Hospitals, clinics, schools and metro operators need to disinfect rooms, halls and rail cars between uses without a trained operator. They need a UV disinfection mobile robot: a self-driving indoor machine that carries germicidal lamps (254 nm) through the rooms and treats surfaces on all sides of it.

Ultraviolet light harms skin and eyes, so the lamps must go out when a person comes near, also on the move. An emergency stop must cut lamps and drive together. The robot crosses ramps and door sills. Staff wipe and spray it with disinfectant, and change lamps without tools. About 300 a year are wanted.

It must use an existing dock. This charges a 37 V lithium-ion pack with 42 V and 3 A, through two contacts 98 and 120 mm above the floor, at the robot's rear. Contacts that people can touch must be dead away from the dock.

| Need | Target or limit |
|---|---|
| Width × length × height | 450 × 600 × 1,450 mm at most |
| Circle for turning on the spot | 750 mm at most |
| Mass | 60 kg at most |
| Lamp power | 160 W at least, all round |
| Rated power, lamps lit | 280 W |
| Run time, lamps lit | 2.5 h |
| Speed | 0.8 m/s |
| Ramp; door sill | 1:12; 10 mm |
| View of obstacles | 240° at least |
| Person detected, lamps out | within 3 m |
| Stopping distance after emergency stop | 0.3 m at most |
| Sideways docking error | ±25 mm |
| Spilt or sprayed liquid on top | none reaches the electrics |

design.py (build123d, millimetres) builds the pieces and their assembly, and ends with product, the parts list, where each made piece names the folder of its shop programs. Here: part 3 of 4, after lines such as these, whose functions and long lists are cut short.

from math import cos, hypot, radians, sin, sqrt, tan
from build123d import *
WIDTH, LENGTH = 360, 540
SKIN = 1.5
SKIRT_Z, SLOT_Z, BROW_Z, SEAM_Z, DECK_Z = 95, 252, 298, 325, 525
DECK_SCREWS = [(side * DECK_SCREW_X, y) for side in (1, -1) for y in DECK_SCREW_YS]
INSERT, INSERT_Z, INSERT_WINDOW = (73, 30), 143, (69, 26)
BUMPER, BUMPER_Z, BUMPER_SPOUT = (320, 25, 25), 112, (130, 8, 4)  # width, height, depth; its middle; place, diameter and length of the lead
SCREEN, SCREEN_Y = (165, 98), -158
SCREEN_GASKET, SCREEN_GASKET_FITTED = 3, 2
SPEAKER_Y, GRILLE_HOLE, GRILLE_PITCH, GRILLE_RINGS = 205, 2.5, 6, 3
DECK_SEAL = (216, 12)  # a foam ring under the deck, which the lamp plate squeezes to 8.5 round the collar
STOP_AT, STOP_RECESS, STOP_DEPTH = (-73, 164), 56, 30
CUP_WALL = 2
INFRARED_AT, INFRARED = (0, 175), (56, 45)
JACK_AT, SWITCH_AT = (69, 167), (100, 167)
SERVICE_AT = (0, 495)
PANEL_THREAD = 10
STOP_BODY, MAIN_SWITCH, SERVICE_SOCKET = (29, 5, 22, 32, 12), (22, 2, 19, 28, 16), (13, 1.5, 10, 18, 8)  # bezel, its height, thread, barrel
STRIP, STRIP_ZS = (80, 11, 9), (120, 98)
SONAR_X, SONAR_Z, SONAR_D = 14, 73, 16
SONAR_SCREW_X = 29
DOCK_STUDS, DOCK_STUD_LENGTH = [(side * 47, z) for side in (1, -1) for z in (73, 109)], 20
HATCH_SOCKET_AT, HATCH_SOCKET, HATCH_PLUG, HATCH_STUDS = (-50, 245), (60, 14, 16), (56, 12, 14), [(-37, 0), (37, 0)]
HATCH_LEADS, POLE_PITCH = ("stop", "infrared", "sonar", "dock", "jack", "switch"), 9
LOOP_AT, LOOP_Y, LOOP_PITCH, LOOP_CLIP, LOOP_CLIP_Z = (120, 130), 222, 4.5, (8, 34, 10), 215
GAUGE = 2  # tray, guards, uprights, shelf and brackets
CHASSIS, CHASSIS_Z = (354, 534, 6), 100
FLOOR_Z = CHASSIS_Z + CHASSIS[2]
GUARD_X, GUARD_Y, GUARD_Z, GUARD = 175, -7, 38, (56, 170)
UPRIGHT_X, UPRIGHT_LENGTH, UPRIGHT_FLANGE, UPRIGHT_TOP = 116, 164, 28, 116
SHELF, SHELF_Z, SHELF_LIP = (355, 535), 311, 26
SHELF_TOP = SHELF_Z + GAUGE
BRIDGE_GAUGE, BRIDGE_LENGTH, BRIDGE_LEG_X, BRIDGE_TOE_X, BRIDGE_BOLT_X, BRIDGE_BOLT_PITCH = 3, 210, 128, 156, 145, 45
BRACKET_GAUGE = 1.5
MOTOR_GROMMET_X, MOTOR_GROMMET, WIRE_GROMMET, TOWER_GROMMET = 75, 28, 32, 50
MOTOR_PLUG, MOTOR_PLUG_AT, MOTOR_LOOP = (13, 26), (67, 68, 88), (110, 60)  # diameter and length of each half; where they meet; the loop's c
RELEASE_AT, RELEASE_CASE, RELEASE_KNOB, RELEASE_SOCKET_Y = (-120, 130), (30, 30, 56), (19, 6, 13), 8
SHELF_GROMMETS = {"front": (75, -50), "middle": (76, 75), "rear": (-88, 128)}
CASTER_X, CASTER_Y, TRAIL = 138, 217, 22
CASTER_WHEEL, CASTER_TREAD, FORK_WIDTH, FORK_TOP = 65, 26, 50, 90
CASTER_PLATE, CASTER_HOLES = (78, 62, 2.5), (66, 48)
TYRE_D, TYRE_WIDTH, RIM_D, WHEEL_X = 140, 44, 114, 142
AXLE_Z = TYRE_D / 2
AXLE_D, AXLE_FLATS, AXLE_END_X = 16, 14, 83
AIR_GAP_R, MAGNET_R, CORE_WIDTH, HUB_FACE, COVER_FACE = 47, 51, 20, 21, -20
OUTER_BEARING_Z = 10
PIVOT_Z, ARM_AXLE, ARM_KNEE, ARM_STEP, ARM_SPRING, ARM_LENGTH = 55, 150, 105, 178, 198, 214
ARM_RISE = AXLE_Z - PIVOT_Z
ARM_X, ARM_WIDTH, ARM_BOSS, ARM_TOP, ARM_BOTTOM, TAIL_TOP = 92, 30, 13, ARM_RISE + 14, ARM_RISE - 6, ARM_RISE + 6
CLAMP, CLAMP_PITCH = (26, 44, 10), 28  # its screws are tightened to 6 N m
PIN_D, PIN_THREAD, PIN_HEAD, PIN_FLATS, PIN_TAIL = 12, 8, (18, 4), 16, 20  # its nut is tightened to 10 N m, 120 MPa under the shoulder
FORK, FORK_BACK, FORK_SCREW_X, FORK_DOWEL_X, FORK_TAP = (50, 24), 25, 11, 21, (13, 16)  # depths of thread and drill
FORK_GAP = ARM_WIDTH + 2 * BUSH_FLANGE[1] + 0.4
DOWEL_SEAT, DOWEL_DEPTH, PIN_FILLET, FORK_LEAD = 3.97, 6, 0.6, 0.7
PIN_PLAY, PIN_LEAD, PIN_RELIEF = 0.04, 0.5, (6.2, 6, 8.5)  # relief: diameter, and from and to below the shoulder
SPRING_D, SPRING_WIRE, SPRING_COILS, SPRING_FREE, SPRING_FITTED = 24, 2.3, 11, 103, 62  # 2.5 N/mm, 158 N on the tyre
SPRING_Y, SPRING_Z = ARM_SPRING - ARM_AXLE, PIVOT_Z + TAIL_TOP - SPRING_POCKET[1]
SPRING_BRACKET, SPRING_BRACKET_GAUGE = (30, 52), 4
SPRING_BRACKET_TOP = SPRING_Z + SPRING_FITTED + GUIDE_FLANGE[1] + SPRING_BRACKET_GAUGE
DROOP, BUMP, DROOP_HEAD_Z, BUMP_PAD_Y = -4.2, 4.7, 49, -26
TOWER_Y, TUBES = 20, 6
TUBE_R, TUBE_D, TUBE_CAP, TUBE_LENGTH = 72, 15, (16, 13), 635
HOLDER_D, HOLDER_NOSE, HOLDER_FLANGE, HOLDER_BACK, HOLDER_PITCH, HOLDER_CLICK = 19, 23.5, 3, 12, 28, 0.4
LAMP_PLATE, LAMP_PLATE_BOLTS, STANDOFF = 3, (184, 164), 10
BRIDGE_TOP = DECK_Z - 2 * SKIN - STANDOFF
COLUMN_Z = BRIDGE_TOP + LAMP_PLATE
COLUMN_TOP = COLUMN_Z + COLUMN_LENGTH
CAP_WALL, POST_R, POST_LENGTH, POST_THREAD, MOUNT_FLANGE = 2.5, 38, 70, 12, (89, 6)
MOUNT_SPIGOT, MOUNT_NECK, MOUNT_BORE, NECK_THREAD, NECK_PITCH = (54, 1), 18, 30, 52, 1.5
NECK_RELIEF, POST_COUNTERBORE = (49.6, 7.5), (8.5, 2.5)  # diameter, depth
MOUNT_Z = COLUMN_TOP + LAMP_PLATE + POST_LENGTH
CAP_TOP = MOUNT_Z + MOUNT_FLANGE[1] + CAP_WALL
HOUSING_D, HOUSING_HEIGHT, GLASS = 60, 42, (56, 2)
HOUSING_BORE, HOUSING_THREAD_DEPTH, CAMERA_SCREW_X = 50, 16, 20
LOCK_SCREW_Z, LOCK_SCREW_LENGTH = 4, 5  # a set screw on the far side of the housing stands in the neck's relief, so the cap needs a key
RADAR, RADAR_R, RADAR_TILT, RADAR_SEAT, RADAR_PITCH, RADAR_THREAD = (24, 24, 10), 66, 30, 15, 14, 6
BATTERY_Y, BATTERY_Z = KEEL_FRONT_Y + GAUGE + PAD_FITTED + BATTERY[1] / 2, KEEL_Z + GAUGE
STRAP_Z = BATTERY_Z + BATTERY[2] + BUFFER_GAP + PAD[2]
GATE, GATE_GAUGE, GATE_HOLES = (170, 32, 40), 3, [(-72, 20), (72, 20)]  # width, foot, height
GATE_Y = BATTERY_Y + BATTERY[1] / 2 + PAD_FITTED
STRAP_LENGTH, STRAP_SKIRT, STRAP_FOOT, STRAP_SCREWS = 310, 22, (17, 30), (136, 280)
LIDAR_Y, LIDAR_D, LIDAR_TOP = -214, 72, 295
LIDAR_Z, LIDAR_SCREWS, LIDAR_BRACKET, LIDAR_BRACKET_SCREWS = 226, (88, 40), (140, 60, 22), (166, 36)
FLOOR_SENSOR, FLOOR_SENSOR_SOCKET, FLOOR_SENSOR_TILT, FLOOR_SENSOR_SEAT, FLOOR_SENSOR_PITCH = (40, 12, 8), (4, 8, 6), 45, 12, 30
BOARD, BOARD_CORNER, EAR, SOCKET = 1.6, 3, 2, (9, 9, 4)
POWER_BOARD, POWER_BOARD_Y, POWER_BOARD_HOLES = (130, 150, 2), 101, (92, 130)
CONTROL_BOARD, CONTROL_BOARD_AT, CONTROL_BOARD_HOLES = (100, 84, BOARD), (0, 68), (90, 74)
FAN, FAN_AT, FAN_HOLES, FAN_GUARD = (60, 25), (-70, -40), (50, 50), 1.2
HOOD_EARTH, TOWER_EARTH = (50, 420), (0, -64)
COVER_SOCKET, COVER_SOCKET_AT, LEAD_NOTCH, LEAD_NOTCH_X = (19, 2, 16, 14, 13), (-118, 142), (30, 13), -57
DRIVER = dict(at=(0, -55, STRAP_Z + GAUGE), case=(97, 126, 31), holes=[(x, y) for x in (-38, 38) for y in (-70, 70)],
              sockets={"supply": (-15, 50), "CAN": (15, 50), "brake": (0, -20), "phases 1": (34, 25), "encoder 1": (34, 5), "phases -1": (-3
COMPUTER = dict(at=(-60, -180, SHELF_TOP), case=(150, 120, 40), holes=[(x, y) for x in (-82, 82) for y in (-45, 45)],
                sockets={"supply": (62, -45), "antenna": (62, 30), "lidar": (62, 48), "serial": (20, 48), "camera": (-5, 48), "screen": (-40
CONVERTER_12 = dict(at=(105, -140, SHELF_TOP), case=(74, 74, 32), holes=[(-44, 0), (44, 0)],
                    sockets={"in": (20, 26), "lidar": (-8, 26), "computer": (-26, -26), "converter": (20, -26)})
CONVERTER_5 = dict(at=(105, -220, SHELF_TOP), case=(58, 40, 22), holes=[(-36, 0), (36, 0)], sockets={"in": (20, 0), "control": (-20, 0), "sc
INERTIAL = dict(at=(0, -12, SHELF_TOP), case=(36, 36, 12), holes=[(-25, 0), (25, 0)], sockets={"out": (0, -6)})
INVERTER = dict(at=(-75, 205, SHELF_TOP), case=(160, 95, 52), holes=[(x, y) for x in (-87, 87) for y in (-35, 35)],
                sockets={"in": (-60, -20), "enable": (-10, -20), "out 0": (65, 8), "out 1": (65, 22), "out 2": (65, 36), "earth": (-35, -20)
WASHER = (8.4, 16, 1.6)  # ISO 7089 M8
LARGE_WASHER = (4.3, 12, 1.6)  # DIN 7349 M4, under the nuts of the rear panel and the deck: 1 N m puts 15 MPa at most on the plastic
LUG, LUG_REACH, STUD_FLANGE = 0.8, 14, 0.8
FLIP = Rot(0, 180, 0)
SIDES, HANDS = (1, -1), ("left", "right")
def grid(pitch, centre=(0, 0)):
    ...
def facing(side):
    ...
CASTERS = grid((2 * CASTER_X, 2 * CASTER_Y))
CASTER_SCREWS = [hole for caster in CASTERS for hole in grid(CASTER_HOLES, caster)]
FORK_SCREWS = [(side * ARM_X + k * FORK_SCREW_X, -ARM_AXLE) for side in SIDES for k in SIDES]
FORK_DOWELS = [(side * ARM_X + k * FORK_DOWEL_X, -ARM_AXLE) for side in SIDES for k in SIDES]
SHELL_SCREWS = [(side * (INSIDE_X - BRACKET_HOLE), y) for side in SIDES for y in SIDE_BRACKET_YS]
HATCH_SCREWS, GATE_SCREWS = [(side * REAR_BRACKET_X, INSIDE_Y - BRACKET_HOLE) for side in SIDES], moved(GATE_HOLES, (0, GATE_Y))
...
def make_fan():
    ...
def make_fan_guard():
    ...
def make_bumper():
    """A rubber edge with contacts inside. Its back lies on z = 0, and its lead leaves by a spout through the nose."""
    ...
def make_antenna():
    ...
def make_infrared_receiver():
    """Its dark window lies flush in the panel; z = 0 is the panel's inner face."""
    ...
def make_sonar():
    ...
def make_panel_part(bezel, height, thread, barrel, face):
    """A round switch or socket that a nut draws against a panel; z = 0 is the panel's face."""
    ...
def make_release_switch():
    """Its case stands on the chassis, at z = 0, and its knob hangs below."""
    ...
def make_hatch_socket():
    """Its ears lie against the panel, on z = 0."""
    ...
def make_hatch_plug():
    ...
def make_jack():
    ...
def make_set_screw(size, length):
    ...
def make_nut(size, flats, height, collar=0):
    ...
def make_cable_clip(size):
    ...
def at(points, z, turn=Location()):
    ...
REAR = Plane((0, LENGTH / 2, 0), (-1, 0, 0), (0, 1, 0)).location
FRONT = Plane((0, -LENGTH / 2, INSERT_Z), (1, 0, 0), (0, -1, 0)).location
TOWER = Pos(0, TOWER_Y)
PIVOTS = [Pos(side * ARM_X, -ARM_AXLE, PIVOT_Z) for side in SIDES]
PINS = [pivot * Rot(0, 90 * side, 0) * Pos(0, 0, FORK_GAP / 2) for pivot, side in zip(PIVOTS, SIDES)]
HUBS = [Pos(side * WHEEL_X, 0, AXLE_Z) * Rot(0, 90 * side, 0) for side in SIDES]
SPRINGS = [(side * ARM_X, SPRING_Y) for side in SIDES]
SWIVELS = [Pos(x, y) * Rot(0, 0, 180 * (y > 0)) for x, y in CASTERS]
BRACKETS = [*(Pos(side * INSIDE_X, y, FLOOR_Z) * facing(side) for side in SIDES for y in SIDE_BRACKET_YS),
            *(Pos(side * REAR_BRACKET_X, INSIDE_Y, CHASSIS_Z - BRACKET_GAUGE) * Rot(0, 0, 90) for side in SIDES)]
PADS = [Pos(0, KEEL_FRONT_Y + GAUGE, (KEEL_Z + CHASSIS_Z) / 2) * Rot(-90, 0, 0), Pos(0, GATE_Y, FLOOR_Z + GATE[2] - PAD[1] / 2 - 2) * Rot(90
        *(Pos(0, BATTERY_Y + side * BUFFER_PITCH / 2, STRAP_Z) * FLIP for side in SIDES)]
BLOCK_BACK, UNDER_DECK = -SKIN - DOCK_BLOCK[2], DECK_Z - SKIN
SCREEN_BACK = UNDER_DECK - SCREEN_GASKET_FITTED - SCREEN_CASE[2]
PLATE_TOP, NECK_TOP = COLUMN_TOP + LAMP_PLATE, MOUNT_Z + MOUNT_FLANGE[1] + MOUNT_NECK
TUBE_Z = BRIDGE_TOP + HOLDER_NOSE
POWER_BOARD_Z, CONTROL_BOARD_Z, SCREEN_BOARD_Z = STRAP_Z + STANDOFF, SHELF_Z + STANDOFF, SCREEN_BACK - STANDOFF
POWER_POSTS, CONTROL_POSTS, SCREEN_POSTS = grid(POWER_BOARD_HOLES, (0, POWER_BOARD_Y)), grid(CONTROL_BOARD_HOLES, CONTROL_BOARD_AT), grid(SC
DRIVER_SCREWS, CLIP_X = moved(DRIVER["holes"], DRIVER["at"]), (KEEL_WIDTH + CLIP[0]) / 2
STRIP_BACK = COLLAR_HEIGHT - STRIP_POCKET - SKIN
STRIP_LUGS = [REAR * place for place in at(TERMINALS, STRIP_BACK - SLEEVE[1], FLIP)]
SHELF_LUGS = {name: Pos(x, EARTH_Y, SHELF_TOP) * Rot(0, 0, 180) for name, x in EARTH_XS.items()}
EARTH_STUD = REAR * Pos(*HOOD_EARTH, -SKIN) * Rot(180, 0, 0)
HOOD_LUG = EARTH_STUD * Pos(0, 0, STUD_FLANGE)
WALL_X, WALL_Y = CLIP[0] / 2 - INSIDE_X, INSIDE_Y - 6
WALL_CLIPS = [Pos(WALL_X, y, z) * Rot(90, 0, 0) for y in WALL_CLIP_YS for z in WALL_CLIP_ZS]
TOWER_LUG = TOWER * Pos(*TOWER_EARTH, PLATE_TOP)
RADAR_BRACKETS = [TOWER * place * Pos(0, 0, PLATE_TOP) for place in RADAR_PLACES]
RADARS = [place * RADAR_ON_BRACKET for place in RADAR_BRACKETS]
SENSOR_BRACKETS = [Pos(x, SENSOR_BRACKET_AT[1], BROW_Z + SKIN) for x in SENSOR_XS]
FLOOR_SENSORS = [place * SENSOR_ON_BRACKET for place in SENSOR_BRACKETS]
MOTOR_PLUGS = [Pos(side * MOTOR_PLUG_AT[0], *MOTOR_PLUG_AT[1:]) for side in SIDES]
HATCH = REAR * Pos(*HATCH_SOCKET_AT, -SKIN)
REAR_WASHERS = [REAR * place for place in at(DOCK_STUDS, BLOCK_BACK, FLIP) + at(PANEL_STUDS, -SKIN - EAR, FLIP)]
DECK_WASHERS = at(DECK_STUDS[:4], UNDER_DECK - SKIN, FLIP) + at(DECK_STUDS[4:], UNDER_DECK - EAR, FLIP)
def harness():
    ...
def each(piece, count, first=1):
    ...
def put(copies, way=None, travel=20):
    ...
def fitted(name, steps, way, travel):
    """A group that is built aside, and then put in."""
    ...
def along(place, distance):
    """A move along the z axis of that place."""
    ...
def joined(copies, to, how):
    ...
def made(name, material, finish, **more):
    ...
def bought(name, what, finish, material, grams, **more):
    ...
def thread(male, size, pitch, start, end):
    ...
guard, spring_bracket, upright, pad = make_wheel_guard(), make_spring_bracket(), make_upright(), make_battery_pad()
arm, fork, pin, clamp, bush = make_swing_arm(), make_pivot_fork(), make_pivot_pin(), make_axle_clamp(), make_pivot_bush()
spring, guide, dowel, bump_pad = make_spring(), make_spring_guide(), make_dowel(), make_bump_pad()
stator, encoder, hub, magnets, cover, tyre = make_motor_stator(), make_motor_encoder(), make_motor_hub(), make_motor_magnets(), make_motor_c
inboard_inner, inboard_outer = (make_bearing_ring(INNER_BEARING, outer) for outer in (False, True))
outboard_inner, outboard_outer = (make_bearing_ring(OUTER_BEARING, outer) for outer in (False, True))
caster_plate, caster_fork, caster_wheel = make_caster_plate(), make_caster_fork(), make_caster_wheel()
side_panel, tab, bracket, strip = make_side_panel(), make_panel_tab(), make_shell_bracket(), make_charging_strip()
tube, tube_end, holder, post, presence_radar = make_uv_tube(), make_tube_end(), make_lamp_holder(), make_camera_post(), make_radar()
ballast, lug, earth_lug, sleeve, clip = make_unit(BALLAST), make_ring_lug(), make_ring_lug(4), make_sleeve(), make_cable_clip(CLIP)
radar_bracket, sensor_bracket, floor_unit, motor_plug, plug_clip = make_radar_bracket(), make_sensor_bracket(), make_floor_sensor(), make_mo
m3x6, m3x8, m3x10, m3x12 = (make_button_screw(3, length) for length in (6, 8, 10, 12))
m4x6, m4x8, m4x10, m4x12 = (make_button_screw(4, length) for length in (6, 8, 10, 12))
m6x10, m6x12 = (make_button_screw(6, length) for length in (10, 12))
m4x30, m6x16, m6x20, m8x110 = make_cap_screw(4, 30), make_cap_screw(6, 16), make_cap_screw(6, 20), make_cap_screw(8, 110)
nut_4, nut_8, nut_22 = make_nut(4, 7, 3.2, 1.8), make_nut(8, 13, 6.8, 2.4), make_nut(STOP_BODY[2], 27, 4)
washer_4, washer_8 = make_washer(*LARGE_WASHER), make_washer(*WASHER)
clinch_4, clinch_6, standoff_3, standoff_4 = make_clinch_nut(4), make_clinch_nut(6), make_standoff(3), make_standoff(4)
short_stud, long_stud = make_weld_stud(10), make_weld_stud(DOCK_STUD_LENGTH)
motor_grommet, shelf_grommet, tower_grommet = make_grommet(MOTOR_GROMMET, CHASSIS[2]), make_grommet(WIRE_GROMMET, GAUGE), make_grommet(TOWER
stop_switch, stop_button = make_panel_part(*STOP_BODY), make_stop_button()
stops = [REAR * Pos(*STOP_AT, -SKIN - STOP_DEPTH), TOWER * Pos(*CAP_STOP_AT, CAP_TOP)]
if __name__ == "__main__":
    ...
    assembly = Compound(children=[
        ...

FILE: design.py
        *[place * m6x10 for place in at(TRAY_SCREWS, CHASSIS_Z - GAUGE, FLIP)],  # Tray screw with thread lock
        *[Pos(side * GUARD_X, GUARD_Y, GUARD_Z) * facing(side) * guard for side in SIDES],  # Wheel guard
        *[place * spring_bracket for place in at(SPRINGS, SPRING_BRACKET_TOP)],  # Spring bracket
        *[Pos(side * UPRIGHT_X, TOWER_Y, FLOOR_Z) * facing(side) * upright for side in SIDES],  # Upright
        *[TOWER * place * clinch_6 for place in at(BRIDGE_BOLTS, SHELF_Z - GAUGE, FLIP)],  # Upright nut
        *[Pos(side * ARM_X, BUMP_PAD_Y, CHASSIS_Z) * bump_pad for side in SIDES],  # Bump pad
        *[Pos(side * MOTOR_GROMMET_X, 0, CHASSIS_Z) * motor_grommet for side in SIDES],  # Motor grommet
        *[place * Pos(0, -MOTOR_PLUG[1] / 2) * plug_clip for place in MOTOR_PLUGS],  # Plug clip
        *[place * Rot(90, 0, 0) * motor_plug for place in MOTOR_PLUGS],  # Motor socket
        *[place * Rot(-90, 0, 0) * motor_plug for place in MOTOR_PLUGS],  # Motor plug
        Pos(*RELEASE_AT, FLOOR_Z) * make_release_switch(),  # Brake release switch-1
        Pos(*RELEASE_AT, CHASSIS_Z) * FLIP * nut_22,  # Release nut-1
        *[swivel * caster_plate for swivel in SWIVELS],  # Caster plate
        *[swivel * caster_fork for swivel in SWIVELS],  # Caster fork
        *[swivel * Pos(0, TRAIL, CASTER_WHEEL / 2) * Rot(0, 90, 0) * caster_wheel for swivel in SWIVELS],  # Caster wheel
        *[place * m6x10 for place in at(CASTER_SCREWS, CHASSIS_Z - CASTER_PLATE[2], FLIP)],  # Caster screw with thread lock
        *[pivot * facing(side) * fork for pivot, side in zip(PIVOTS, SIDES)],  # Pivot fork
        *[place * dowel for place in at(FORK_DOWELS, CHASSIS_Z - DOWEL_DEPTH)],  # Fork dowel
        *[place * m6x16 for place in at(FORK_SCREWS, FLOOR_Z)],  # Fork screw with thread lock
        *[pivot * arm for pivot in PIVOTS],  # Swing arm
        *[pivot * Rot(0, 90 * k, 0) * Pos(0, 0, ARM_WIDTH / 2) * bush for pivot in PIVOTS for k in SIDES],  # Pivot bush
        *[place * pin for place in PINS],  # Pivot pin
        *[place * Pos(0, 0, (FORK[0] - FORK_GAP) / 2) * washer_8 for place in PINS],  # Pivot washer
        *[place * Pos(0, 0, (FORK[0] - FORK_GAP) / 2 + WASHER[2]) * nut_8 for place in PINS],  # Pivot nut
        *[pivot * Pos(0, ARM_AXLE, ARM_RISE - AXLE_FLATS / 2 - CLAMP[2]) * clamp for pivot in PIVOTS],  # Axle clamp
        *[pivot * Pos(0, ARM_AXLE + k * CLAMP_PITCH / 2, ARM_RISE - AXLE_FLATS / 2 - CLAMP[2]) * FLIP * m6x20 for pivot in PIVOTS for k in SIDES],  # Clamp screw with thread lock
        *[place * spring for place in at(SPRINGS, SPRING_Z)],  # Suspension spring
        *[place * guide for place in at(SPRINGS, SPRING_BRACKET_TOP - SPRING_BRACKET_GAUGE, FLIP)],  # Spring guide
        *[place * m8x110 for place in at(SPRINGS, DROOP_HEAD_Z, FLIP)],  # Droop bolt
        *[place * nut_8 for place in at(SPRINGS, SPRING_BRACKET_TOP)],  # Droop nut
        *[place * stator for place in HUBS],  # Hub motor stator
        *[place * encoder for place in HUBS],  # Hub motor encoder
        *[place * hub for place in HUBS],  # Hub motor rotor
        *[place * magnets for place in HUBS],  # Hub motor magnets
        *[place * cover for place in HUBS],  # Hub motor cover
        *[place * tyre for place in HUBS],  # Drive tyre
        *[place * Pos(0, 0, COVER_FACE) * inboard_inner for place in HUBS],  # Inboard bearing inner ring
        *[place * Pos(0, 0, COVER_FACE) * inboard_outer for place in HUBS],  # Inboard bearing outer ring
        *[place * Pos(0, 0, OUTER_BEARING_Z) * outboard_inner for place in HUBS],  # Outboard bearing inner ring
        *[place * Pos(0, 0, OUTER_BEARING_Z) * outboard_outer for place in HUBS],  # Outboard bearing outer ring
        *[place * pad for place in PADS],  # Battery pad
        Pos(0, BATTERY_Y, BATTERY_Z) * make_battery(),  # Battery-1
        Pos(0, GATE_Y, FLOOR_Z) * make_battery_gate(),  # Battery gate-1
        *[place * m6x10 for place in at(GATE_SCREWS, FLOOR_Z + GATE_GAUGE)],  # Gate screw with thread lock
        Pos(0, BATTERY_Y, STRAP_Z) * make_battery_strap(),  # Battery strap-1
        *[place * clinch_4 for place in at(STRAP_FEET, FLOOR_Z + GAUGE)],  # Strap nut
        *[place * m4x10 for place in at(STRAP_FEET, CHASSIS_Z, FLIP)],  # Strap screw with thread lock
        *[place * clip for place in at([(side * CLIP_X, 0) for side in SIDES], STRAP_Z - STRAP_SKIRT / 2) + WALL_CLIPS],  # Cable clip
        *[place * clinch_4 for place in at(DRIVER_SCREWS, STRAP_Z, FLIP)],  # Driver nut
        Pos(DRIVER["at"]) * make_unit(DRIVER),  # Motor driver-1
        *[place * m4x6 for place in at(DRIVER_SCREWS, STRAP_Z + GAUGE + EAR)],  # Driver screw with thread lock
        *[place * standoff_3 for place in at(POWER_POSTS, STRAP_Z) + at(CONTROL_POSTS, SHELF_Z) + at(SCREEN_POSTS, SCREEN_BACK, FLIP)],  # Board standoff
        Pos(0, POWER_BOARD_Y, POWER_BOARD_Z) * make_power_board(),  # Power board-1
        Pos(*CONTROL_BOARD_AT, CONTROL_BOARD_Z) * make_control_board(),  # Control board-1
        Pos(0, SCREEN_Y, SCREEN_BOARD_Z) * FLIP * make_screen_board(),  # Screen board-1
        *[place * m3x8 for place in at(POWER_POSTS, POWER_BOARD_Z + POWER_BOARD[2]) + at(CONTROL_POSTS, CONTROL_BOARD_Z + BOARD) + at(SCREEN_POSTS, SCREEN_BOARD_Z - BOARD, FLIP)],  # Board screw
        Pos(0, LIDAR_Y, LIDAR_Z) * make_lidar_bracket(),  # Lidar bracket-1
        *[place * m4x8 for place in at(LIDAR_FEET, CHASSIS_Z - GAUGE, FLIP)],  # Foot screw with thread lock
        *[place * clinch_4 for place in at(grid(LIDAR_SCREWS, (0, LIDAR_Y)), LIDAR_Z - GAUGE, FLIP)],  # Lidar nut
        Pos(0, LIDAR_Y, LIDAR_Z) * make_lidar(),  # Lidar-1
        *[place * m4x8 for place in at(grid(LIDAR_SCREWS, (0, LIDAR_Y)), LIDAR_Z + EAR)],  # Lidar screw
        Pos(0, 0, SKIRT_Z) * make_nose_panel(),  # Nose panel-1
        *[Plane.YZ.offset(side * (WIDTH - SKIN) / 2).location * side_panel for side in SIDES],  # Side panel
        REAR * make_rear_panel(),  # Rear panel-1

        Pos(0, 0, SLOT_Z) * make_slot_floor(),  # Slot floor-1
        Pos(0, 0, SLOT_Z) * make_slot_wall(),  # Slot wall-1
        Pos(0, 0, BROW_Z) * make_slot_ceiling(),  # Slot ceiling-1
        Pos(0, LIDAR_Y, SLOT_Z) * make_lidar_seal(),  # Lidar seal-1
        *[place * sensor_bracket for place in SENSOR_BRACKETS],  # Sensor bracket
        *[place * floor_unit for place in FLOOR_SENSORS],  # Floor sensor
        *[place * hole * m3x10 for place in FLOOR_SENSORS for hole in at(FLOOR_SENSOR_HOLES, FLOOR_SENSOR[2])],  # Floor sensor screw
        Pos(-WALL_X, LOOP_Y - LOOP_PITCH * (len(HATCH_LEADS) - 1) / 2, LOOP_CLIP_Z) * make_cable_clip(LOOP_CLIP),  # Loop clip-1
        *[Pos(0, 0, SEAM_Z) * place * tab for place in TABS],  # Panel tab
        *[place * bracket for place in BRACKETS],  # Shell bracket
        *[place * clinch_4 for place in at(SHELL_SCREWS, FLOOR_Z + BRACKET_GAUGE)],  # Shell nut
        *[place * m4x10 for place in at(SHELL_SCREWS, CHASSIS_Z, FLIP) + at(HATCH_SCREWS, CHASSIS_Z - BRACKET_GAUGE, FLIP)],  # Shell screw
        FRONT * make_front_insert(),  # Front insert-1
        FRONT * make_antenna(),  # Antenna-1
        FRONT * Pos(0, BUMPER_Z - INSERT_Z) * make_bumper(),  # Bumper-1
        REAR * Pos(*STOP_AT, -SKIN) * make_stop_cup(),  # Stop cup-1
        *[place * stop_switch for place in stops],  # Emergency stop switch
        *[place * Pos(0, 0, STOP_BODY[1] - 0.6) * stop_button for place in stops],  # Emergency stop button
        *[place * Pos(0, 0, -wall) * FLIP * nut_22 for place, wall in zip(stops, (CUP_WALL, CAP_WALL))],  # Stop nut
        REAR * Pos(*SWITCH_AT) * make_panel_part(*MAIN_SWITCH),  # Main switch-1
        REAR * Pos(*SWITCH_AT, -SKIN) * FLIP * make_nut(MAIN_SWITCH[2], 22, 3),  # Switch nut-1
        REAR * Pos(*JACK_AT) * make_jack(),  # Charging socket-1
        REAR * Pos(*JACK_AT, -SKIN) * FLIP * make_nut(8, 13, 4),  # Socket nut-1
        REAR * Pos(*INFRARED_AT, -SKIN) * make_infrared_receiver(),  # Dock infrared receiver-1
        HATCH * make_hatch_socket(),  # Hatch socket-1
        HATCH * Pos(0, 0, -HATCH_SOCKET[2]) * make_hatch_plug(),  # Hatch plug-1
        REAR * Pos(0, 0, -SKIN) * make_dock_block(),  # Dock block-1
        *[REAR * Pos(0, z, STRIP_BACK) * facing(side) * strip for side, z in zip(SIDES, STRIP_ZS)],  # Charging strip
        *[REAR * place * m3x10 for place in at(STRIP_SCREWS, BLOCK_BACK, FLIP)],  # Strip screw
        *[REAR * place * sleeve for place in at(TERMINALS, STRIP_BACK, FLIP)],  # Terminal sleeve
        *[place * lug for place in STRIP_LUGS],  # Strip lug
        *[place * Pos(0, 0, LUG) * m3x12 for place in STRIP_LUGS],  # Terminal screw
        REAR * Pos(0, SONAR_Z, BLOCK_BACK) * make_sonar(),  # Ultrasonic sensor-1
        *[REAR * Pos(side * SONAR_SCREW_X, SONAR_Z, BLOCK_BACK - BOARD) * FLIP * m3x8 for side in SIDES],  # Sensor screw
        *[REAR * place * long_stud for place in at(DOCK_STUDS, -SKIN, FLIP)],  # Dock stud
        *[place * short_stud for place in [REAR * spot for spot in at(PANEL_STUDS, -SKIN, FLIP)] + at(DECK_STUDS, UNDER_DECK, FLIP)],  # Weld stud
        *[place * washer_4 for place in REAR_WASHERS],  # Rear washer
        *[place * Pos(0, 0, LARGE_WASHER[2]) * nut_4 for place in REAR_WASHERS],  # Rear nut
        Pos(0, 0, SHELF_Z) * make_shelf(),  # Shelf-1
        *[place * clinch_4 for place in at(SHELF_NUTS, SHELF_Z, FLIP)],  # Shelf nut
        *[place * shelf_grommet for place in at(SHELF_GROMMETS.values(), SHELF_Z)],  # Shelf grommet
        Pos(*COVER_SOCKET_AT, SHELF_Z) * FLIP * make_panel_part(*COVER_SOCKET),  # Cover socket-1
        Pos(*COVER_SOCKET_AT, SHELF_TOP) * make_nut(COVER_SOCKET[2], 19, 3),  # Cover socket nut-1
        Pos(COMPUTER["at"]) * make_unit(COMPUTER),  # Navigation computer-1
        Pos(CONVERTER_12["at"]) * make_unit(CONVERTER_12),  # Converter 12 V-1
        Pos(CONVERTER_5["at"]) * make_unit(CONVERTER_5),  # Converter 5 V-1
        Pos(INERTIAL["at"]) * make_unit(INERTIAL),  # Inertial sensor-1
        Pos(INVERTER["at"]) * make_unit(INVERTER),  # Inverter-1
        *[Pos(unit["at"]) * ballast for unit in BALLASTS],  # Lamp ballast
        *[place * m4x8 for place in at(UNIT_SCREWS, SHELF_TOP + EAR)],  # Unit screw with thread lock
        *[place * earth_lug for place in (*SHELF_LUGS.values(), TOWER_LUG, HOOD_LUG)],  # Earth lug
        *[place * Pos(0, 0, LUG) * m4x8 for place in (*SHELF_LUGS.values(), TOWER_LUG)],  # Earth screw
        EARTH_STUD * short_stud,  # Earth stud-1
        HOOD_LUG * Pos(0, 0, LUG) * nut_4,  # Earth nut-1
        Pos(*FAN_AT, SHELF_TOP) * make_fan(),  # Fan-1
        Pos(*FAN_AT, SHELF_TOP + FAN[1]) * make_fan_guard(),  # Finger guard-1
        *[place * m4x30 for place in at(grid(FAN_HOLES, FAN_AT), SHELF_TOP + FAN[1] + FAN_GUARD)],  # Fan screw
        TOWER * Pos(0, 0, BRIDGE_TOP) * make_tower_bridge(),  # Tower bridge-1
        *[TOWER * place * clinch_6 for place in at(grid(LAMP_PLATE_BOLTS), BRIDGE_TOP - BRIDGE_GAUGE, FLIP)],  # Bridge nut
        *[TOWER * place * m6x12 for place in at(BRIDGE_BOLTS, SHELF_TOP + BRIDGE_GAUGE)],  # Bridge screw with thread lock
        TOWER * Pos(0, 0, BRIDGE_TOP) * make_lower_lamp_plate(),  # Lower lamp plate-1
        *[place * standoff_4 for place in at(DECK_SCREWS, BRIDGE_TOP)],  # Deck standoff
        *[TOWER * place * m6x12 for place in at(grid(LAMP_PLATE_BOLTS), COLUMN_Z)],  # Tower screw with thread lock
        TOWER * Pos(0, 0, COLUMN_Z) * make_column(),  # Column-1
        TOWER * Pos(0, 0, COLUMN_Z) * make_column_collar(),  # Column collar-1
        *[TOWER * place * m6x16 for place in at(PORTS, BRIDGE_TOP, FLIP) + at(PORTS, PLATE_TOP)],  # Column screw with thread lock
        TOWER * Pos(0, 0, COLUMN_TOP) * make_upper_lamp_plate(),  # Upper lamp plate-1
        TOWER * Pos(*TOWER_EARTH, COLUMN_TOP) * FLIP * clinch_4,  # Plate nut-1
        *[TOWER * Pos(0, 0, z) * tower_grommet for z in (BRIDGE_TOP, COLUMN_TOP)],  # Tower grommet
        *[TOWER * place * end * holder for end in (Pos(0, 0, BRIDGE_TOP), Pos(0, 0, PLATE_TOP) * Rot(180, 0, 0)) for place in TUBE_PLACES],  # Lamp holder
        *[TOWER * place * m3x6 for place in at(HOLDER_SCREWS, BRIDGE_TOP - HOLDER_FLANGE, FLIP) + at(HOLDER_SCREWS, PLATE_TOP + HOLDER_FLANGE)],  # Holder screw
        *[TOWER * place * Pos(0, 0, TUBE_Z + TUBE_CAP[1]) * tube for place in TUBE_PLACES],  # UV lamp tube
        *[TOWER * place * end * tube_end for place in TUBE_PLACES for end in (Pos(0, 0, TUBE_Z), Pos(0, 0, TUBE_Z + TUBE_LENGTH) * FLIP)],  # Tube end
        Pos(0, 0, DECK_Z) * make_upper_left_wall(),  # Upper left wall-1
        Pos(0, 0, DECK_Z) * Rot(0, 0, 180) * make_upper_right_wall(),  # Upper right wall-1
        Pos(0, 0, DECK_Z) * Rot(0, 0, -90) * make_upper_front_wall(),  # Upper front wall-1
        Pos(0, 0, DECK_Z) * Rot(0, 0, 90) * make_upper_rear_wall(),  # Upper rear wall-1
        Pos(0, 0, DECK_Z) * make_deck(),  # Deck-1
        *[place * m4x8 for place in at(DECK_SCREWS, DECK_Z)],  # Deck screw
        TOWER * Pos(0, 0, UNDER_DECK - DECK_SEAL[1]) * make_deck_seal(),  # Deck seal-1
        Pos(0, SCREEN_Y, UNDER_DECK - SCREEN_GASKET) * make_screen_gasket(),  # Screen gasket-1
        Pos(0, SCREEN_Y, DECK_Z) * make_screen(),  # Screen-1
        Pos(0, SCREEN_Y, UNDER_DECK) * make_screen_bracket(),  # Screen bracket-1
        Pos(0, SPEAKER_Y, UNDER_DECK) * FLIP * make_speaker(),  # Speaker-1
        *[place * washer_4 for place in DECK_WASHERS],  # Deck washer
        *[place * Pos(0, 0, LARGE_WASHER[2]) * nut_4 for place in DECK_WASHERS],  # Deck nut
        REAR * Pos(*SERVICE_AT) * make_panel_part(*SERVICE_SOCKET),  # Service socket-1
        REAR * Pos(*SERVICE_AT, -SKIN) * FLIP * make_nut(SERVICE_SOCKET[2], 16, 5),  # Service nut-1
        *[place * radar_bracket for place in RADAR_BRACKETS],  # Radar bracket
        *[place * presence_radar for place in RADARS],  # Presence radar
        *[place * hole * m3x6 for place in RADARS for hole in at(RADAR_HOLES, -SKIN, FLIP)],  # Radar screw
        *[TOWER * place * m3x6 for place in at(RADAR_SCREWS, PLATE_TOP + SKIN)],  # Radar bracket screw
        *[TOWER * place * post for place in at(POSTS, PLATE_TOP)],  # Camera post
        TOWER * Pos(0, 0, MOUNT_Z + MOUNT_FLANGE[1]) * make_camera_mount(),  # Camera mount-1
        *[TOWER * place * m4x12 for place in at(POSTS, COLUMN_TOP, FLIP) + at(POSTS, MOUNT_Z + MOUNT_FLANGE[1] - POST_COUNTERBORE[1])],  # Post screw
        TOWER * Pos(0, 0, NECK_TOP) * make_camera(),  # Camera-1
        *[TOWER * Pos(side * CAMERA_SCREW_X, 0, NECK_TOP + 3) * m3x8 for side in SIDES],  # Camera screw
        TOWER * Pos(0, 0, CAP_TOP) * make_cap(),  # Cap-1
        TOWER * Pos(0, 0, CAP_TOP) * make_camera_housing(),  # Camera housing-1
        TOWER * Pos(-NECK_RELIEF[0] / 2 - LOCK_SCREW_LENGTH, 0, CAP_TOP + LOCK_SCREW_Z) * Rot(0, -90, 0) * make_set_screw(3, LOCK_SCREW_LENGTH),  # Housing lock screw-1
        TOWER * Pos(0, 0, CAP_TOP + HOUSING_HEIGHT) * make_camera_glass(),  # Camera window-1
    ])

    UP, DOWN, AHEAD, BEHIND = [0, 0, 1], [0, 0, -1], [0, -1, 0], [0, 1, 0]
    WHITE, BLACK, STEEL, SHEET, BENDING_ALLOY, BAR_ALLOY = "white paint", "black paint", "mild steel S235", "steel DC01", "aluminium 5052-H32", "aluminium 6061-T6"
    MOTOR = "5.5 inch brushless hub servo motor 36 V 100 W 4 N m with 4096 count encoder"
    CASTER, LAMP = "65 mm swivel caster 40 kg", "UV-C germicidal lamp T5 G5 30 W"
    STOP = "22 mm latching emergency stop switch 2 NC 60 V 3 A"
    MOTOR_CONNECTOR, HATCH_CONNECTOR = "sealed keyed inline connector, 3 poles of 15 A and 9 signal poles", "keyed latching connector with mounting ears, 18 poles 60 V 6 A"
    CORNERS = ("rear left", "front left", "rear right", "front right")
    STATOR_PARTS = ("Hub motor stator", "Hub motor encoder", "Inboard bearing inner ring", "Outboard bearing inner ring")
    ROTOR_PARTS = ("Hub motor rotor", "Hub motor magnets", "Hub motor cover", "Drive tyre", "Inboard bearing outer ring", "Outboard bearing outer ring")
    # Every screw in metal that has no lock nut goes in with removable thread lock.
    SCREWS = {
        "ISO4026 M3x5": ("Housing lock screw",),
        "ISO7380 M3x6": ("Holder screw", "Radar screw", "Radar bracket screw"),
        "ISO7380 M3x8": ("Board screw", "Sensor screw", "Camera screw"),
        "ISO7380 M3x10": ("Strip screw", "Floor sensor screw"),
        "ISO7380 M3x12": ("Terminal screw",),
        "ISO7380 M4x6": ("Driver screw with thread lock",),
        "ISO7380 M4x8": ("Foot screw with thread lock", "Lidar screw", "Unit screw with thread lock", "Earth screw"),
        "ISO7380 M4x10": ("Shell screw", "Strap screw with thread lock"),
        "ISO7380 M4x12": ("Post screw",),
        "ISO4762 M4x30": ("Fan screw",),
        "ISO7380 M6x10": ("Caster screw with thread lock", "Tray screw with thread lock", "Gate screw with thread lock"),
        "ISO7380 M6x12": ("Bridge screw with thread lock", "Tower screw with thread lock"),
        "ISO4762 M6x16": ("Fork screw with thread lock", "Column screw with thread lock"),
        "ISO4762 M6x20": ("Clamp screw with thread lock",),
        "ISO4762 M8x110": ("Droop bolt",),
        "ISO10511 M4": ("Rear nut", "Deck nut", "Earth nut"),
        "ISO7040 M8": ("Pivot nut", "Droop nut"),
        "ISO4035 M8x1": ("Socket nut",),
        "ISO4035 M10x0.75": ("Service nut",),
        "ISO7089 M8": ("Pivot washer",),
        "ISO2338 4x10": ("Fork dowel",),
        "CLINCH M4": ("Driver nut", "Strap nut", "Lidar nut", "Shell nut", "Shelf nut", "Plate nut"),
        "CLINCH M6": ("Upright nut", "Bridge nut"),
        "STANDOFF M3x10": ("Board standoff",),
        "STANDOFF M4x10": ("Deck standoff",),
        "FOOT 16x5": ("Bump pad",),
        "JACK 5.5x2.1": ("Charging socket",),
    }

    def drive_module(n, side):
        outward, inward, pair = [side, 0, 0], [-side, 0, 0], 2 * n - 1
        bushes = each("Pivot bush", 2, pair)
        return [
            put(f"Spring guide-{n}", DOWN, 60),
            put(f"Suspension spring-{n}", DOWN, 80),
            *fitted(f"drive module {n}", [
                put(f"Pivot fork-{n}"),
                put(each("Fork dowel", 2, pair), UP),
                *fitted(f"bushed arm {n}", [put(f"Swing arm-{n}"), put(bushes[0], [1, 0, 0]), put(bushes[1], [-1, 0, 0])], DOWN, 40),
                put(f"Pivot pin-{n}", inward, 70),
                put(f"Pivot washer-{n}", outward),
                put(f"Pivot nut-{n}", outward),
                put([f"{part}-{n}" for part in STATOR_PARTS + ROTOR_PARTS], outward, 40),
                put(f"Axle clamp-{n}", DOWN),
                put(each("Clamp screw with thread lock", 2, pair), DOWN),
            ], DOWN, 120),
            put(each("Fork screw with thread lock", 2, pair), UP),
            put(f"Droop bolt-{n}", DOWN, 120),
            put(f"Droop nut-{n}", UP),
        ]

    def radar_module(n):
        seat, pair = RADARS[n - 1], 2 * n - 1
        return fitted(f"radar {n}", [put(f"Radar bracket-{n}"), put(f"Presence radar-{n}", along(seat, 1)), put(each("Radar screw", 2, pair), along(seat, -1))], UP, 70)

    product = {
        "name": "UV-C disinfection mobile robot",
        "yearly": 300,
        "pieces": {
            **made("Chassis", STEEL, BLACK),
            **made("Battery tray", STEEL, BLACK),
            **made("Battery gate", STEEL, "zinc steel"),
            **made("Wheel guard", STEEL, BLACK),
            **made("Spring bracket", STEEL, BLACK, threads=[thread(False, 8, 1.25, 0, -SPRING_BRACKET_GAUGE)]),
            **made("Upright", STEEL, BLACK),
            **made("Shelf", STEEL, "zinc steel"),
            **made("Tower bridge", STEEL, "zinc steel"),
            **made("Lidar bracket", STEEL, "zinc steel"),
            **made("Axle clamp", STEEL, "zinc steel"),
            **made("Battery strap", BENDING_ALLOY, "aluminium"),
            **made("Battery pad", "foam", "black foam"),
            **made("Swing arm", "aluminium 7075-T6", "black anodised"),
            **made("Pivot fork", BAR_ALLOY, "black anodised"),
            **made("Pivot pin", "steel C45", "blackened steel", threads=[thread(True, PIN_THREAD, 1.25, PIN_RELIEF[2], PIN_TAIL)]),
            **made("Suspension spring", "spring steel", "blackened steel"),
            **made("Spring guide", "acetal (POM)", "black plastic"),
            **made("Nose panel", SHEET, WHITE),
            **made("Side panel", SHEET, WHITE),
            **made("Rear panel", SHEET, WHITE),
            **made("Slot floor", SHEET, WHITE),
            **made("Slot wall", SHEET, WHITE),
            **made("Slot ceiling", SHEET, WHITE),
            **made("Sensor bracket", SHEET, WHITE),
            **made("Shell bracket", SHEET, WHITE),
            **made("Panel tab", SHEET, WHITE),
            **made("Stop cup", STEEL, WHITE),
            **made("Deck", SHEET, WHITE),
            **made("Upper left wall", SHEET, WHITE),
            **made("Upper right wall", SHEET, WHITE),
            **made("Upper front wall", SHEET, WHITE),
            **made("Upper rear wall", SHEET, WHITE),
            **made("Front insert", "PA12", WHITE),
            **made("Dock block", "acetal (POM)", "black plastic"),
            **made("Charging strip", "brass C360", "gold"),
            **made("Screen bracket", SHEET, "zinc steel"),
            **made("Screen gasket", "foam", "black foam"),
            **made("Column", "aluminium 6063-T6", "polished aluminium"),
            **made("Column collar", "silicone", "white rubber"),
            **made("Deck seal", "foam", "white foam"),
            **made("Lidar seal", "silicone", "white rubber"),
            **made("Lower lamp plate", BENDING_ALLOY, "aluminium"),
            **made("Upper lamp plate", BENDING_ALLOY, "aluminium"),
            **made("Radar bracket", SHEET, "zinc steel"),
            **made("Cap", "PC-ABS V0", WHITE),
            **made("Camera mount", BAR_ALLOY, "aluminium", threads=[thread(True, NECK_THREAD, NECK_PITCH, MOUNT_SPIGOT[1] + NECK_RELIEF[1], MOUNT_NECK)]),
            **made("Camera housing", BAR_ALLOY, WHITE, threads=[thread(False, NECK_THREAD, NECK_PITCH, 0, HOUSING_THREAD_DEPTH)]),
            **made("Power board", "FR4", "green plastic"),
            **made("Control board", "FR4", "green plastic"),
            **bought("Hub motor stator", MOTOR, "copper", "steel", 880),
            **bought("Hub motor encoder", MOTOR, "green plastic", "FR4", 10),
            **bought("Hub motor rotor", MOTOR, "aluminium", "aluminium", 480),
            **bought("Hub motor magnets", MOTOR, "steel", "steel", 165),
            **bought("Hub motor cover", MOTOR, "aluminium", "aluminium", 95),
            **bought("Drive tyre", MOTOR, "black rubber", "rubber", 260),
            **bought("Inboard bearing inner ring", MOTOR, "steel", "steel", 12),
            **bought("Inboard bearing outer ring", MOTOR, "steel", "steel", 27),
            **bought("Outboard bearing inner ring", MOTOR, "steel", "steel", 7),
            **bought("Outboard bearing outer ring", MOTOR, "steel", "steel", 15),
            **bought("Caster plate", CASTER, BLACK, "steel", 170),
            **bought("Caster fork", CASTER, BLACK, "steel", 200),
            **bought("Caster wheel", CASTER, "black plastic", "polyurethane", 90),
            **bought("Pivot bush", "flanged sintered bronze bush 12 x 16 x 12", "bronze", "sintered bronze", 10),
            **bought("Battery", "lithium-ion battery pack 37 V 20.8 Ah 770 Wh with protection board and thermistor", "blue plastic", "plastic", 7000),
            **bought("Motor driver", "two-channel hub servo driver 24 to 48 V, 15 A a channel, CAN, enable input", "black anodised aluminium", "aluminium", 430),
            **bought("Navigation computer", "x86 computer 12 V 18 W with 32 GB drive, RS-232 port and dual-band wireless", "black anodised aluminium", "aluminium", 700),
            **bought("Converter 12 V", "DC-DC converter 30 to 45 V in, 12 V 6 A out", "aluminium", "aluminium", 280),
            **bought("Converter 5 V", "DC-DC converter 12 V in, 5.1 V 5 A out", "black plastic", "plastic", 60),
            **bought("Inertial sensor", "nine-axis inertial sensor 3.3 V, I2C", "orange plastic", "plastic", 25),
            **bought("Inverter", "sine inverter 36 V to 220 V 300 W with fuse, thermal cut-out and an isolated enable input, under 2 mA while off", "aluminium", "aluminium", 850),
            **bought("Lamp ballast", "electronic ballast 220 V for two 30 W germicidal tubes", "light grey paint", "steel", 180),
            **bought("Fan", "fan 60 x 25, 5 V 1 W", "black plastic", "plastic", 55),
            **bought("Finger guard", "wire finger guard 60 mm", "chrome", "steel", 8),
            **bought("Lidar", "lidar scanner 905 nm, 270 degrees, 20 m, 12 V 4 W", "#161c18 plastic", "plastic", 250),
            **bought("Antenna", "self-adhesive dual-band antenna", "black plastic", "plastic", 2),
            **bought("Bumper", "self-adhesive rubber contact edge 25 x 25 x 320 with a chain of normally closed contacts, 48 V 0.5 A", "black rubber", "rubber", 130),
            **bought("Dock infrared receiver", "infrared docking receiver 5 V", "black plastic", "plastic", 30),
            **bought("Ultrasonic sensor", "ultrasonic ranging sensor 40 kHz 5 V", "dark grey plastic", "plastic", 12),
            **bought("Presence radar", "60 GHz FMCW presence radar for vehicles, 5 V 0.75 W, 140 degrees both ways, 8 m, speed input by CAN, with a contact that opens on detection or loss of supply or speed",
                     "black plastic", "plastic", 12, threads=[{**thread(False, 3, 0.5, 0, 0), "from": [x, y, 0], "to": [x, y, RADAR_THREAD]} for x, y in RADAR_HOLES]),
            **bought("Floor sensor", "time-of-flight range sensor 5 V 0.7 W, 8 x 8 zones over 45 degrees, 4 m, CAN", "black plastic", "plastic", 4),
            **bought("Brake release switch", "22 mm rotary cam switch, 6 poles, on and off, 60 V 20 A", "black plastic", "plastic", 70, threads=[thread(True, STOP_BODY[2], 1, 0, -PANEL_THREAD)]),
            **bought("Release nut", "panel nut M22x1", "black plastic", "plastic", 2, threads=[thread(False, STOP_BODY[2], 1, 0, 4)]),
            **bought("Hatch socket", HATCH_CONNECTOR, "white plastic", "plastic", 18),
            **bought("Hatch plug", HATCH_CONNECTOR, "white plastic", "plastic", 12),
            **bought("Motor socket", MOTOR_CONNECTOR, "black plastic", "plastic", 7),
            **bought("Motor plug", MOTOR_CONNECTOR, "black plastic", "plastic", 7),
            **bought("Plug clip", "self-adhesive nylon C clip 13 mm", "black plastic", "plastic", 1, flexible=True),
            **bought("Loop clip", "self-adhesive nylon flat cable clip 28 mm", "black plastic", "plastic", 2),
            **bought("Emergency stop switch", STOP, "grey plastic", "plastic", 30, threads=[thread(True, STOP_BODY[2], 1, 0, -PANEL_THREAD)]),
            **bought("Emergency stop button", STOP, "#b01418 plastic", "plastic", 8),
            **bought("Stop nut", "panel nut M22x1", "black plastic", "plastic", 2, threads=[thread(False, STOP_BODY[2], 1, 0, 4)]),
            **bought("Main switch", "19 mm latching push switch 48 V 5 A", "white plastic", "plastic", 20, threads=[thread(True, MAIN_SWITCH[2], 1, 0, -PANEL_THREAD)]),
            **bought("Switch nut", "panel nut M19x1", "nickel", "brass", 3, threads=[thread(False, MAIN_SWITCH[2], 1, 0, 3)]),
            **bought("Service socket", "panel micro USB socket 5 V", "black plastic", "plastic", 6, threads=[thread(True, SERVICE_SOCKET[2], 0.75, 0, -PANEL_THREAD)]),
            **bought("Cover socket", "16 mm panel socket, 8 poles and a leading earth, 250 V 5 A", "nickel", "brass", 14, threads=[thread(True, COVER_SOCKET[2], 1, 0, -PANEL_THREAD)]),
            **bought("Cover socket nut", "panel nut M16x1", "nickel", "brass", 3, threads=[thread(False, COVER_SOCKET[2], 1, 0, 3)]),
            **bought("Screen", "7 inch IPS touch screen 1024 x 600, 5 V 3 W", "#2a2a2c plastic", "glass", 260),
            **bought("Screen board", "quad-core display computer board 5 V 4 W", "green plastic", "FR4", 60),
            **bought("Speaker", "waterproof speaker 4 ohm 3 W with sealing rim", "black plastic", "plastic", 45),
            **bought("Camera", "5 megapixel USB camera 5 V 1 W", "black plastic", "plastic", 20),
            **bought("Camera window", "tinted glass disc 56 x 2", "#3a3c40 plastic", "glass", 12),
            **bought("Camera post", "hexagon spacer M4 x 70, tapped at both ends", "nickel", "brass", 23,
                     threads=[thread(False, 4, 0.7, 0, POST_THREAD), thread(False, 4, 0.7, POST_LENGTH, POST_LENGTH - POST_THREAD)]),
            **bought("UV lamp tube", LAMP, "#8fe8ff plastic", "glass", 60),
            **bought("Tube end", LAMP, "steel", "aluminium", 5),
            **bought("Lamp holder", "ceramic side-entry twist-lock G5 holder 250 V 2 A", "grey plastic", "ceramic", 22),
            **bought("Dock stud", "weld stud ISO 13918 PT M4x20", "steel", "steel", 2, threads=[thread(True, 4, 0.7, 1, DOCK_STUD_LENGTH)]),
            **bought("Rear washer", "thick washer DIN 7349 M4", "zinc steel", "steel", 1.2),
            **bought("Deck washer", "thick washer DIN 7349 M4", "zinc steel", "steel", 1.2),
            **bought("Weld stud", "weld stud ISO 13918 PT M4x10", "steel", "steel", 1, threads=[thread(True, 4, 0.7, 1, 10)]),
            **bought("Earth stud", "weld stud ISO 13918 PT M4x10", "steel", "steel", 1, threads=[thread(True, 4, 0.7, 1, 10)]),
            **bought("Terminal sleeve", "brass spacer 5 x 3.2 x 8", "nickel", "brass", 1),
            **bought("Cable clip", "self-adhesive nylon cable clip", "black plastic", "plastic", 1),
            **bought("Strip lug", "ring terminal M3", "tin", "copper", 1),
            **bought("Earth lug", "ring terminal M4", "tin", "copper", 1),
            **bought("Motor grommet", "rubber grommet 28 x 6", "black rubber", "rubber", 2),
            **bought("Shelf grommet", "rubber grommet 32 x 2", "black rubber", "rubber", 2),
            **bought("Tower grommet", "silicone grommet 50 x 3", "black rubber", "silicone", 3),
            "Deck screw": {"bought": "ISO7380 M4x8", "finish": "blackened steel"},
            **{name: {"bought": what} for what, names in SCREWS.items() for name in names},
        },
        "bodies": {
            "frame": ["Chassis-1"],
            **{f"{hand} arm": [f"Swing arm-{n}", f"Axle clamp-{n}", *each("Pivot bush", 2, 2 * n - 1), *each("Clamp screw with thread lock", 2, 2 * n - 1), *(f"{part}-{n}" for part in STATOR_PARTS)]
               for n, hand in enumerate(HANDS, 1)},
            **{f"{hand} wheel": [f"{part}-{n}" for part in ROTOR_PARTS] for n, hand in enumerate(HANDS, 1)},
            **{f"{corner} fork": [f"Caster fork-{n}"] for n, corner in enumerate(CORNERS, 1)},
            **{f"{corner} caster wheel": [f"Caster wheel-{n}"] for n, corner in enumerate(CORNERS, 1)},
        },
        "joins": [
            # The frame is MIG welded in a jig; the shells are TIG and spot welded, and their studs are stud welded.
            # The hood's mitres are drawn open, as they come off the brake; the weld fills them and is ground flush
            *joined([*each("Wheel guard", 2), *each("Spring bracket", 2), *each("Upright", 2)], "Chassis-1", "weld"),
            *(join for n in (1, 2) for join in joined(["Nose panel-1", "Slot floor-1", "Slot wall-1", "Slot ceiling-1", f"Panel tab-{n}", *each("Shell bracket", 2, 2 * n - 1)], f"Side panel-{n}", "weld")),
            ["Slot floor-1", "Nose panel-1", "weld"],
            *(join for hand in HANDS for join in joined(["Upper front wall-1", "Upper rear wall-1"], f"Upper {hand} wall-1", "weld")),
            *joined(["Slot floor-1", "Slot ceiling-1"], "Slot wall-1", "weld"),
            *joined(each("Sensor bracket", 2), "Slot ceiling-1", "weld"),
            *joined(["Stop cup-1", *each("Panel tab", 2, 3), *each("Shell bracket", 2, 5), *each("Dock stud", 4), *each("Weld stud", 4)], "Rear panel-1", "weld"),
            # The deck is spot welded to the hood's rim: together they are the cover, with one earth.
            *(["Deck-1", other, "weld"] for other in (*each("Weld stud", 6, 5), *(f"Upper {wall} wall-1" for wall in (*HANDS, "front", "rear")))),
            ["Upper rear wall-1", "Earth stud-1", "weld"],
            # Nuts and standoffs are clinched into their sheets, not held by a press fit
            *joined(each("Upright nut", 3), "Upright-1", "press"),
            *joined(each("Upright nut", 3, 4), "Upright-2", "press"),
            *([f"Shell nut-{n}", f"Shell bracket-{n}", "press"] for n in range(1, 5)),
            *joined(each("Driver nut", 4) + each("Strap nut", 4) + each("Board standoff", 4), "Battery strap-1", "press"),
            *joined(each("Lidar nut", 4), "Lidar bracket-1", "press"),
            *joined(each("Shelf nut", len(SHELF_NUTS)) + each("Board standoff", 4, 5), "Shelf-1", "press"),
            *joined(each("Board standoff", 4, 9), "Screen bracket-1", "press"),
            *joined(each("Bridge nut", 4), "Tower bridge-1", "press"),
            *joined(each("Deck standoff", 6), "Lower lamp plate-1", "press"),
            ["Plate nut-1", "Upper lamp plate-1", "press"],
            *(join for n in (1, 2) for join in joined(each("Pivot bush", 2, 2 * n - 1), f"Swing arm-{n}", "press") + joined(each("Fork dowel", 2, 2 * n - 1), f"Pivot fork-{n}", "press")),
            # Pads, clips, gasket, deck seal, bumper and antenna are self-adhesive; the collar, the lidar's seal and the camera's window are bedded in silicone.
            *joined(each("Bump pad", 2) + each("Plug clip", 2), "Chassis-1", "glue"),
            ["Loop clip-1", "Side panel-1", "glue"],
            ["Battery pad-1", "Battery tray-1", "glue"],
            ["Battery pad-2", "Battery gate-1", "glue"],
            *joined(each("Battery pad", 2, 3) + each("Cable clip", 2), "Battery strap-1", "glue"),
            *joined(each("Cable clip", 4, 3), "Upper right wall-1", "glue"),
            ["Column collar-1", "Lower lamp plate-1", "glue"],
            *joined(["Screen gasket-1", "Deck seal-1"], "Deck-1", "glue"),
            ["Antenna-1", "Front insert-1", "glue"],
            ["Bumper-1", "Nose panel-1", "glue"],
            ["Lidar seal-1", "Slot floor-1", "glue"],
            ["Camera window-1", "Camera housing-1", "glue"],
            ["Front insert-1", "Nose panel-1", "snap"],
            *([f"Motor socket-{n}", f"Plug clip-{n}", "snap"] for n in (1, 2)),
            *([f"Tube end-{2 * n - 1 + end}", f"Lamp holder-{n + TUBES * end}", "snap"] for n in range(1, TUBES + 1) for end in (0, 1)),
        ],
        "joints": [
            # The stop button, the main switch, the brake release, the fan, the lidar's mirror and the holders' rotors move inside bought units, and have no joints here
            # A wheel droops below the casters only where the floor has a hollow, or the casters stand on a sill.
            *({"name": f"{hand} suspension", "type": "hinge", "on": "frame", "moves": f"{hand} arm", "at": [side * ARM_X, -ARM_AXLE, PIVOT_Z], "axis": [1, 0, 0], "range": [DROOP, BUMP]}
              for hand, side in zip(HANDS, SIDES)),
            *({"name": f"{hand} drive", "type": "hinge", "on": f"{hand} arm", "moves": f"{hand} wheel", "at": [side * WHEEL_X, 0, AXLE_Z], "axis": [1, 0, 0]} for hand, side in zip(HANDS, SIDES)),
            *({"name": f"{corner} swivel", "type": "hinge", "on": "frame", "moves": f"{corner} fork", "at": [x, y, FORK_TOP], "axis": UP} for corner, (x, y) in zip(CORNERS, CASTERS)),
            *({"name": f"{corner} caster", "type": "hinge", "on": f"{corner} fork", "moves": f"{corner} caster wheel", "at": list((swivel * Pos(0, TRAIL, CASTER_WHEEL / 2)).position), "axis": [1, 0, 0]}
              for corner, swivel in zip(CORNERS, SWIVELS)),
        ],

        "stops": [{"joint": f"{hand} suspension", "at": angle, "between": [f"Swing arm-{n}", f"{stop}-{n}"]}
                  for n, hand in enumerate(HANDS, 1) for angle, stop in ((DROOP, "Droop bolt"), (BUMP, "Bump pad"))],
        "springs": [{"copy": f"Suspension spring-{n}", "from": [f"{hand} arm", [*spot, SPRING_Z]], "to": ["frame", [*spot, SPRING_Z + SPRING_FITTED]]}
                    for n, (hand, spot) in enumerate(zip(HANDS, SPRINGS), 1)],
        # 660 degrees a second is 0.8 m/s. The servos brake and hold electrically, and there is no friction brake.
        # Stopped or without power, relays short the windings: from full speed it stands in about 0.15 m, and on a ramp of 1:12 it creeps at 0.1 m/s.
        # The brake release opens that short by hand, with or without power, and the robot then rolls with a push of about 15 N.
        "drives": [{"joint": f"{hand} drive", "by": [f"Hub motor stator-{n}", f"Hub motor rotor-{n}"], "rated": 4, "peak": 11, "speed": 660, "brake": False} for n, hand in enumerate(HANDS, 1)],
        "rolls": {"along": AHEAD, "wheels": [*([f"{hand} drive", f"Drive tyre-{n}"] for n, hand in enumerate(HANDS, 1)), *([f"{corner} caster", f"Caster wheel-{n}"] for n, corner in enumerate(CORNERS, 1))]},
        # Rails
        #   37 V (30 to 42), 20 A: battery > cable "battery" > main fuse F1 on the power board.
        #   37 V drive, 10 A: F2 > relays K1 and K2 > "drive" > motor driver. Both motors take 5.4 A at their rating, and the driver limits their peak to 10 A.
        #   37 V lamps, 10 A: F3 > relays K3 and K4 > "inverter" > inverter, 6.2 A with six tubes.
        #   Precharge: K7 and K8 close with K1 and K3, and charge each rail through a PTC of 25 ohm while its load is still disabled; the lamp rail comes within 0.1 V of the battery and the drive rail within 2 V, where 4 V will do.
        #   37 V switched, 5 A: F4 > "switch" > main switch > all eight relay coils, and "converter" > 12 V converter.
        #   42 V charge, 3 A: dock strips ("strip plus", "strip minus", "dock") or socket ("jack") > a diode each > F5 > battery.
        #   220 V, 1.3 A: inverter > "ballast" 0 to 2 > three ballasts > twelve twin "lamp leads". Inverter, tower and cover each have an "earth" lead to the shelf, the cover's through its socket.
        #   12 V, 6 A: converter > computer ("computer supply"), lidar ("lidar supply") and "5 V converter".
        #   5 V (5.1 at its source), 5 A: converter > control board with its sensors, 1.1 A ("control supply"), and screen board with panel and speaker, 2.1 A ("screen supply", cover socket, "cover supply", cores of 0.5 mm2).
        #   3.3 V, 0.2 A: regulator on the control board > its microcontroller, CAN and RS-232 transceivers and the inertial sensor.
        # Drives, inputs and outputs
        #   Left and right hub motor: driver channels 1 and 2, 15 A each, by "phases"; their encoders and Hall sensors by "encoder"; both by the motor's plug and its "tail".
        #   Braking: "brake" and "brake release" lead the driver's six phase terminals to the break contacts of K5 and K6, and carry its enable line, which drops before they close.
        #   Brake release: four of its poles open two phases of each motor and two the enable line, so a released robot cannot drive; the driver reports that, and the screen shows it.
        #   Inverter: J11 of the power board by "inverter enable". It is fed from between the closed contacts of K4 and returns with that coil, so the inverter starts after K4 closes and stops before it opens.
        #   Motor driver: control board J5 by "CAN". Control board: computer by "serial" (RS-232), power board by "link" (four coil returns; stop, battery, dock, socket, drive and lamp voltages).
        #   The controller starts no job while an open rail stays live, and does not drive while a charger is in the socket.
        #   Emergency stop: "stop"; one closed contact feeds the coils of K1, K2, K5, K6 and K7, the other those of K3, K4 and K8, so it cuts drives and lamps, brakes, and leaves the computers on.
        #   Stop button on the cap: J12 of the control board by "cap stop". One contact lies in the returns of K1, K2, K5, K6 and K7, the other in those of K3, K4 and K8, so it does the same. Its lead is cut 150 longer than drawn, and the slack lies in the column.
        #   Bumper: J13 of the control board by "bumper". Its contacts lie in series in the returns of K1, K2, K5, K6 and K7, so a touch cuts the drives and brakes.
        #   Three presence radars: J10 by "presence" and "presence loop". Their contacts lie in series in the return of K3, K4 and K8, so a person puts the lamps out.
        #   The controller sends them speed and rate of turn by CAN. On the move they discard what stands still, a motionless person too, so the controller opens K3, K4 and K8 before it drives.
        #   Before a strike the robot stands while they look for breathing.
        #   Two floor sensors: J11 of the control board by "floor" and "floor loop". They see the floor from 100 to 700 ahead of the nose; a low obstacle, a drop or no echo stops the robot. It reverses only to dock.
        #   The "panel" leads and those of the strips end in the hatch's socket; "stop", "switch", "jack", "dock", "sonar" and "infrared" run on from its plug.
        #   Ultrasonic sensor: J8 by "sonar". Dock receiver: J7 by "infrared". Inertial sensor: J4 by "inertial". Fan: Q1 and J2 by "fan".
        #   Lidar, camera and antenna: computer by "lidar data", "camera" and "antenna".
        #   Screen board: computer by "network", cover socket and "cover network"; it drives "panel" and "speaker", and the service socket reaches it by "service".
        "cables": list(harness().values()),
        # Each weldment is welded and coated before anything is screwed to it.
        # Service: a tube is turned a quarter and drawn out of its flute. The rear panel opens the fuses, the cover's plug and the battery, which slides out once its gate is off.
        # The panel draws back 200 on its service loop, and one plug frees it. Unplugged and with its six screws out, the cover lifts off over the cap.
        # Casters, hub motors (unplugged behind the wheel) and lidar come out downward, with the robot on blocks.
        "order": [
            put("Chassis-1"),
            put(each("Wheel guard", 2), DOWN),
            put(each("Spring bracket", 2), UP),
            *(step for n in (1, 2) for step in fitted(f"upright {n}", [put(f"Upright-{n}"), put(each("Upright nut", 3, 3 * n - 2), DOWN)], UP, 50)),
            put(each("Bump pad", 2) + each("Plug clip", 2), DOWN),
            put([*each("Motor grommet", 2), "Brake release switch-1"], UP, 30),
            put("Release nut-1", DOWN),
            *(put([f"Caster plate-{n}", f"Caster fork-{n}", f"Caster wheel-{n}"], DOWN) for n in range(1, 5)),
            put(each("Caster screw with thread lock", 16), DOWN, 110),
            *drive_module(1, 1),
            *drive_module(2, -1),
            *fitted("battery strap", [
                put("Battery strap-1"),
                put(each("Driver nut", 4) + each("Board standoff", 4), DOWN),
                put(each("Strap nut", 4), UP),
                put(each("Battery pad", 2, 3), DOWN),
                put("Cable clip-1", [1, 0, 0]),
                put("Cable clip-2", [-1, 0, 0]),
                put(["Motor driver-1", "Power board-1"], UP),
                put(each("Driver screw with thread lock", 4) + each("Board screw", 4), UP),
            ], UP, 220),
            put(each("Strap screw with thread lock", 4), DOWN),
            *fitted("battery tray", [put("Battery tray-1"), put("Battery pad-1", UP, 45)], DOWN, 50),
            put(each("Tray screw with thread lock", 4), DOWN),
            *(put([f"Motor socket-{n}", f"Motor plug-{n}"], DOWN, 45) for n in (1, 2)),
            *fitted("lower shell", [
                put("Nose panel-1"),
                put("Slot floor-1", UP),
                put("Side panel-1", [1, 0, 0]),
                put("Side panel-2", [-1, 0, 0]),
                put("Slot wall-1", UP, 90),
                put("Slot ceiling-1", UP, 40),
                put(each("Panel tab", 2) + each("Sensor bracket", 2), UP, 30),
                *(step for n in range(1, 5) for step in fitted(f"bracket {n}", [put(f"Shell bracket-{n}"), put(f"Shell nut-{n}", UP)], DOWN, 40)),
            ], UP, 270),
            put(each("Shell screw", 4), DOWN),
            put("Loop clip-1", [-1, 0, 0]),
            put("Lidar seal-1", AHEAD, 110),
            put("Bumper-1", AHEAD),
            {"put": each("Floor sensor", 2), "path": [along(FLOOR_SENSORS[0], 8), [0, 0, -20], [0, -40, 0]]},
            put(each("Floor sensor screw", 4), along(FLOOR_SENSORS[0], 1), 30),
            *fitted("lidar", [put("Lidar bracket-1"), put(each("Lidar nut", 4), DOWN), put("Lidar-1", UP), put(each("Lidar screw", 4), UP)], DOWN, 210),
            put(each("Foot screw with thread lock", 4), DOWN),
            *fitted("front insert", [put("Front insert-1"), put("Antenna-1", BEHIND)], AHEAD, 15),
            *fitted("shelf", [
                put("Shelf-1"),
                put(each("Shelf nut", len(SHELF_NUTS)) + each("Board standoff", 4, 5), DOWN),
                put(each("Shelf grommet", 3), UP),
                put("Cover socket-1", DOWN),
                put("Cover socket nut-1", UP),
                put(["Navigation computer-1", "Converter 12 V-1", "Converter 5 V-1", "Inertial sensor-1", "Inverter-1", *each("Lamp ballast", 3), "Control board-1", "Fan-1", *each("Earth lug", 3)], UP, 30),
                put("Finger guard-1", UP),
                put([*each("Unit screw with thread lock", len(UNIT_SCREWS)), *each("Board screw", 4, 5), *each("Fan screw", 4), *each("Earth screw", 3)], UP, 35),
            ], UP, 40),
            *fitted("bridge", [put("Tower bridge-1"), put(each("Bridge nut", 4), DOWN)], UP, 60),
            put(each("Bridge screw with thread lock", 6), UP),
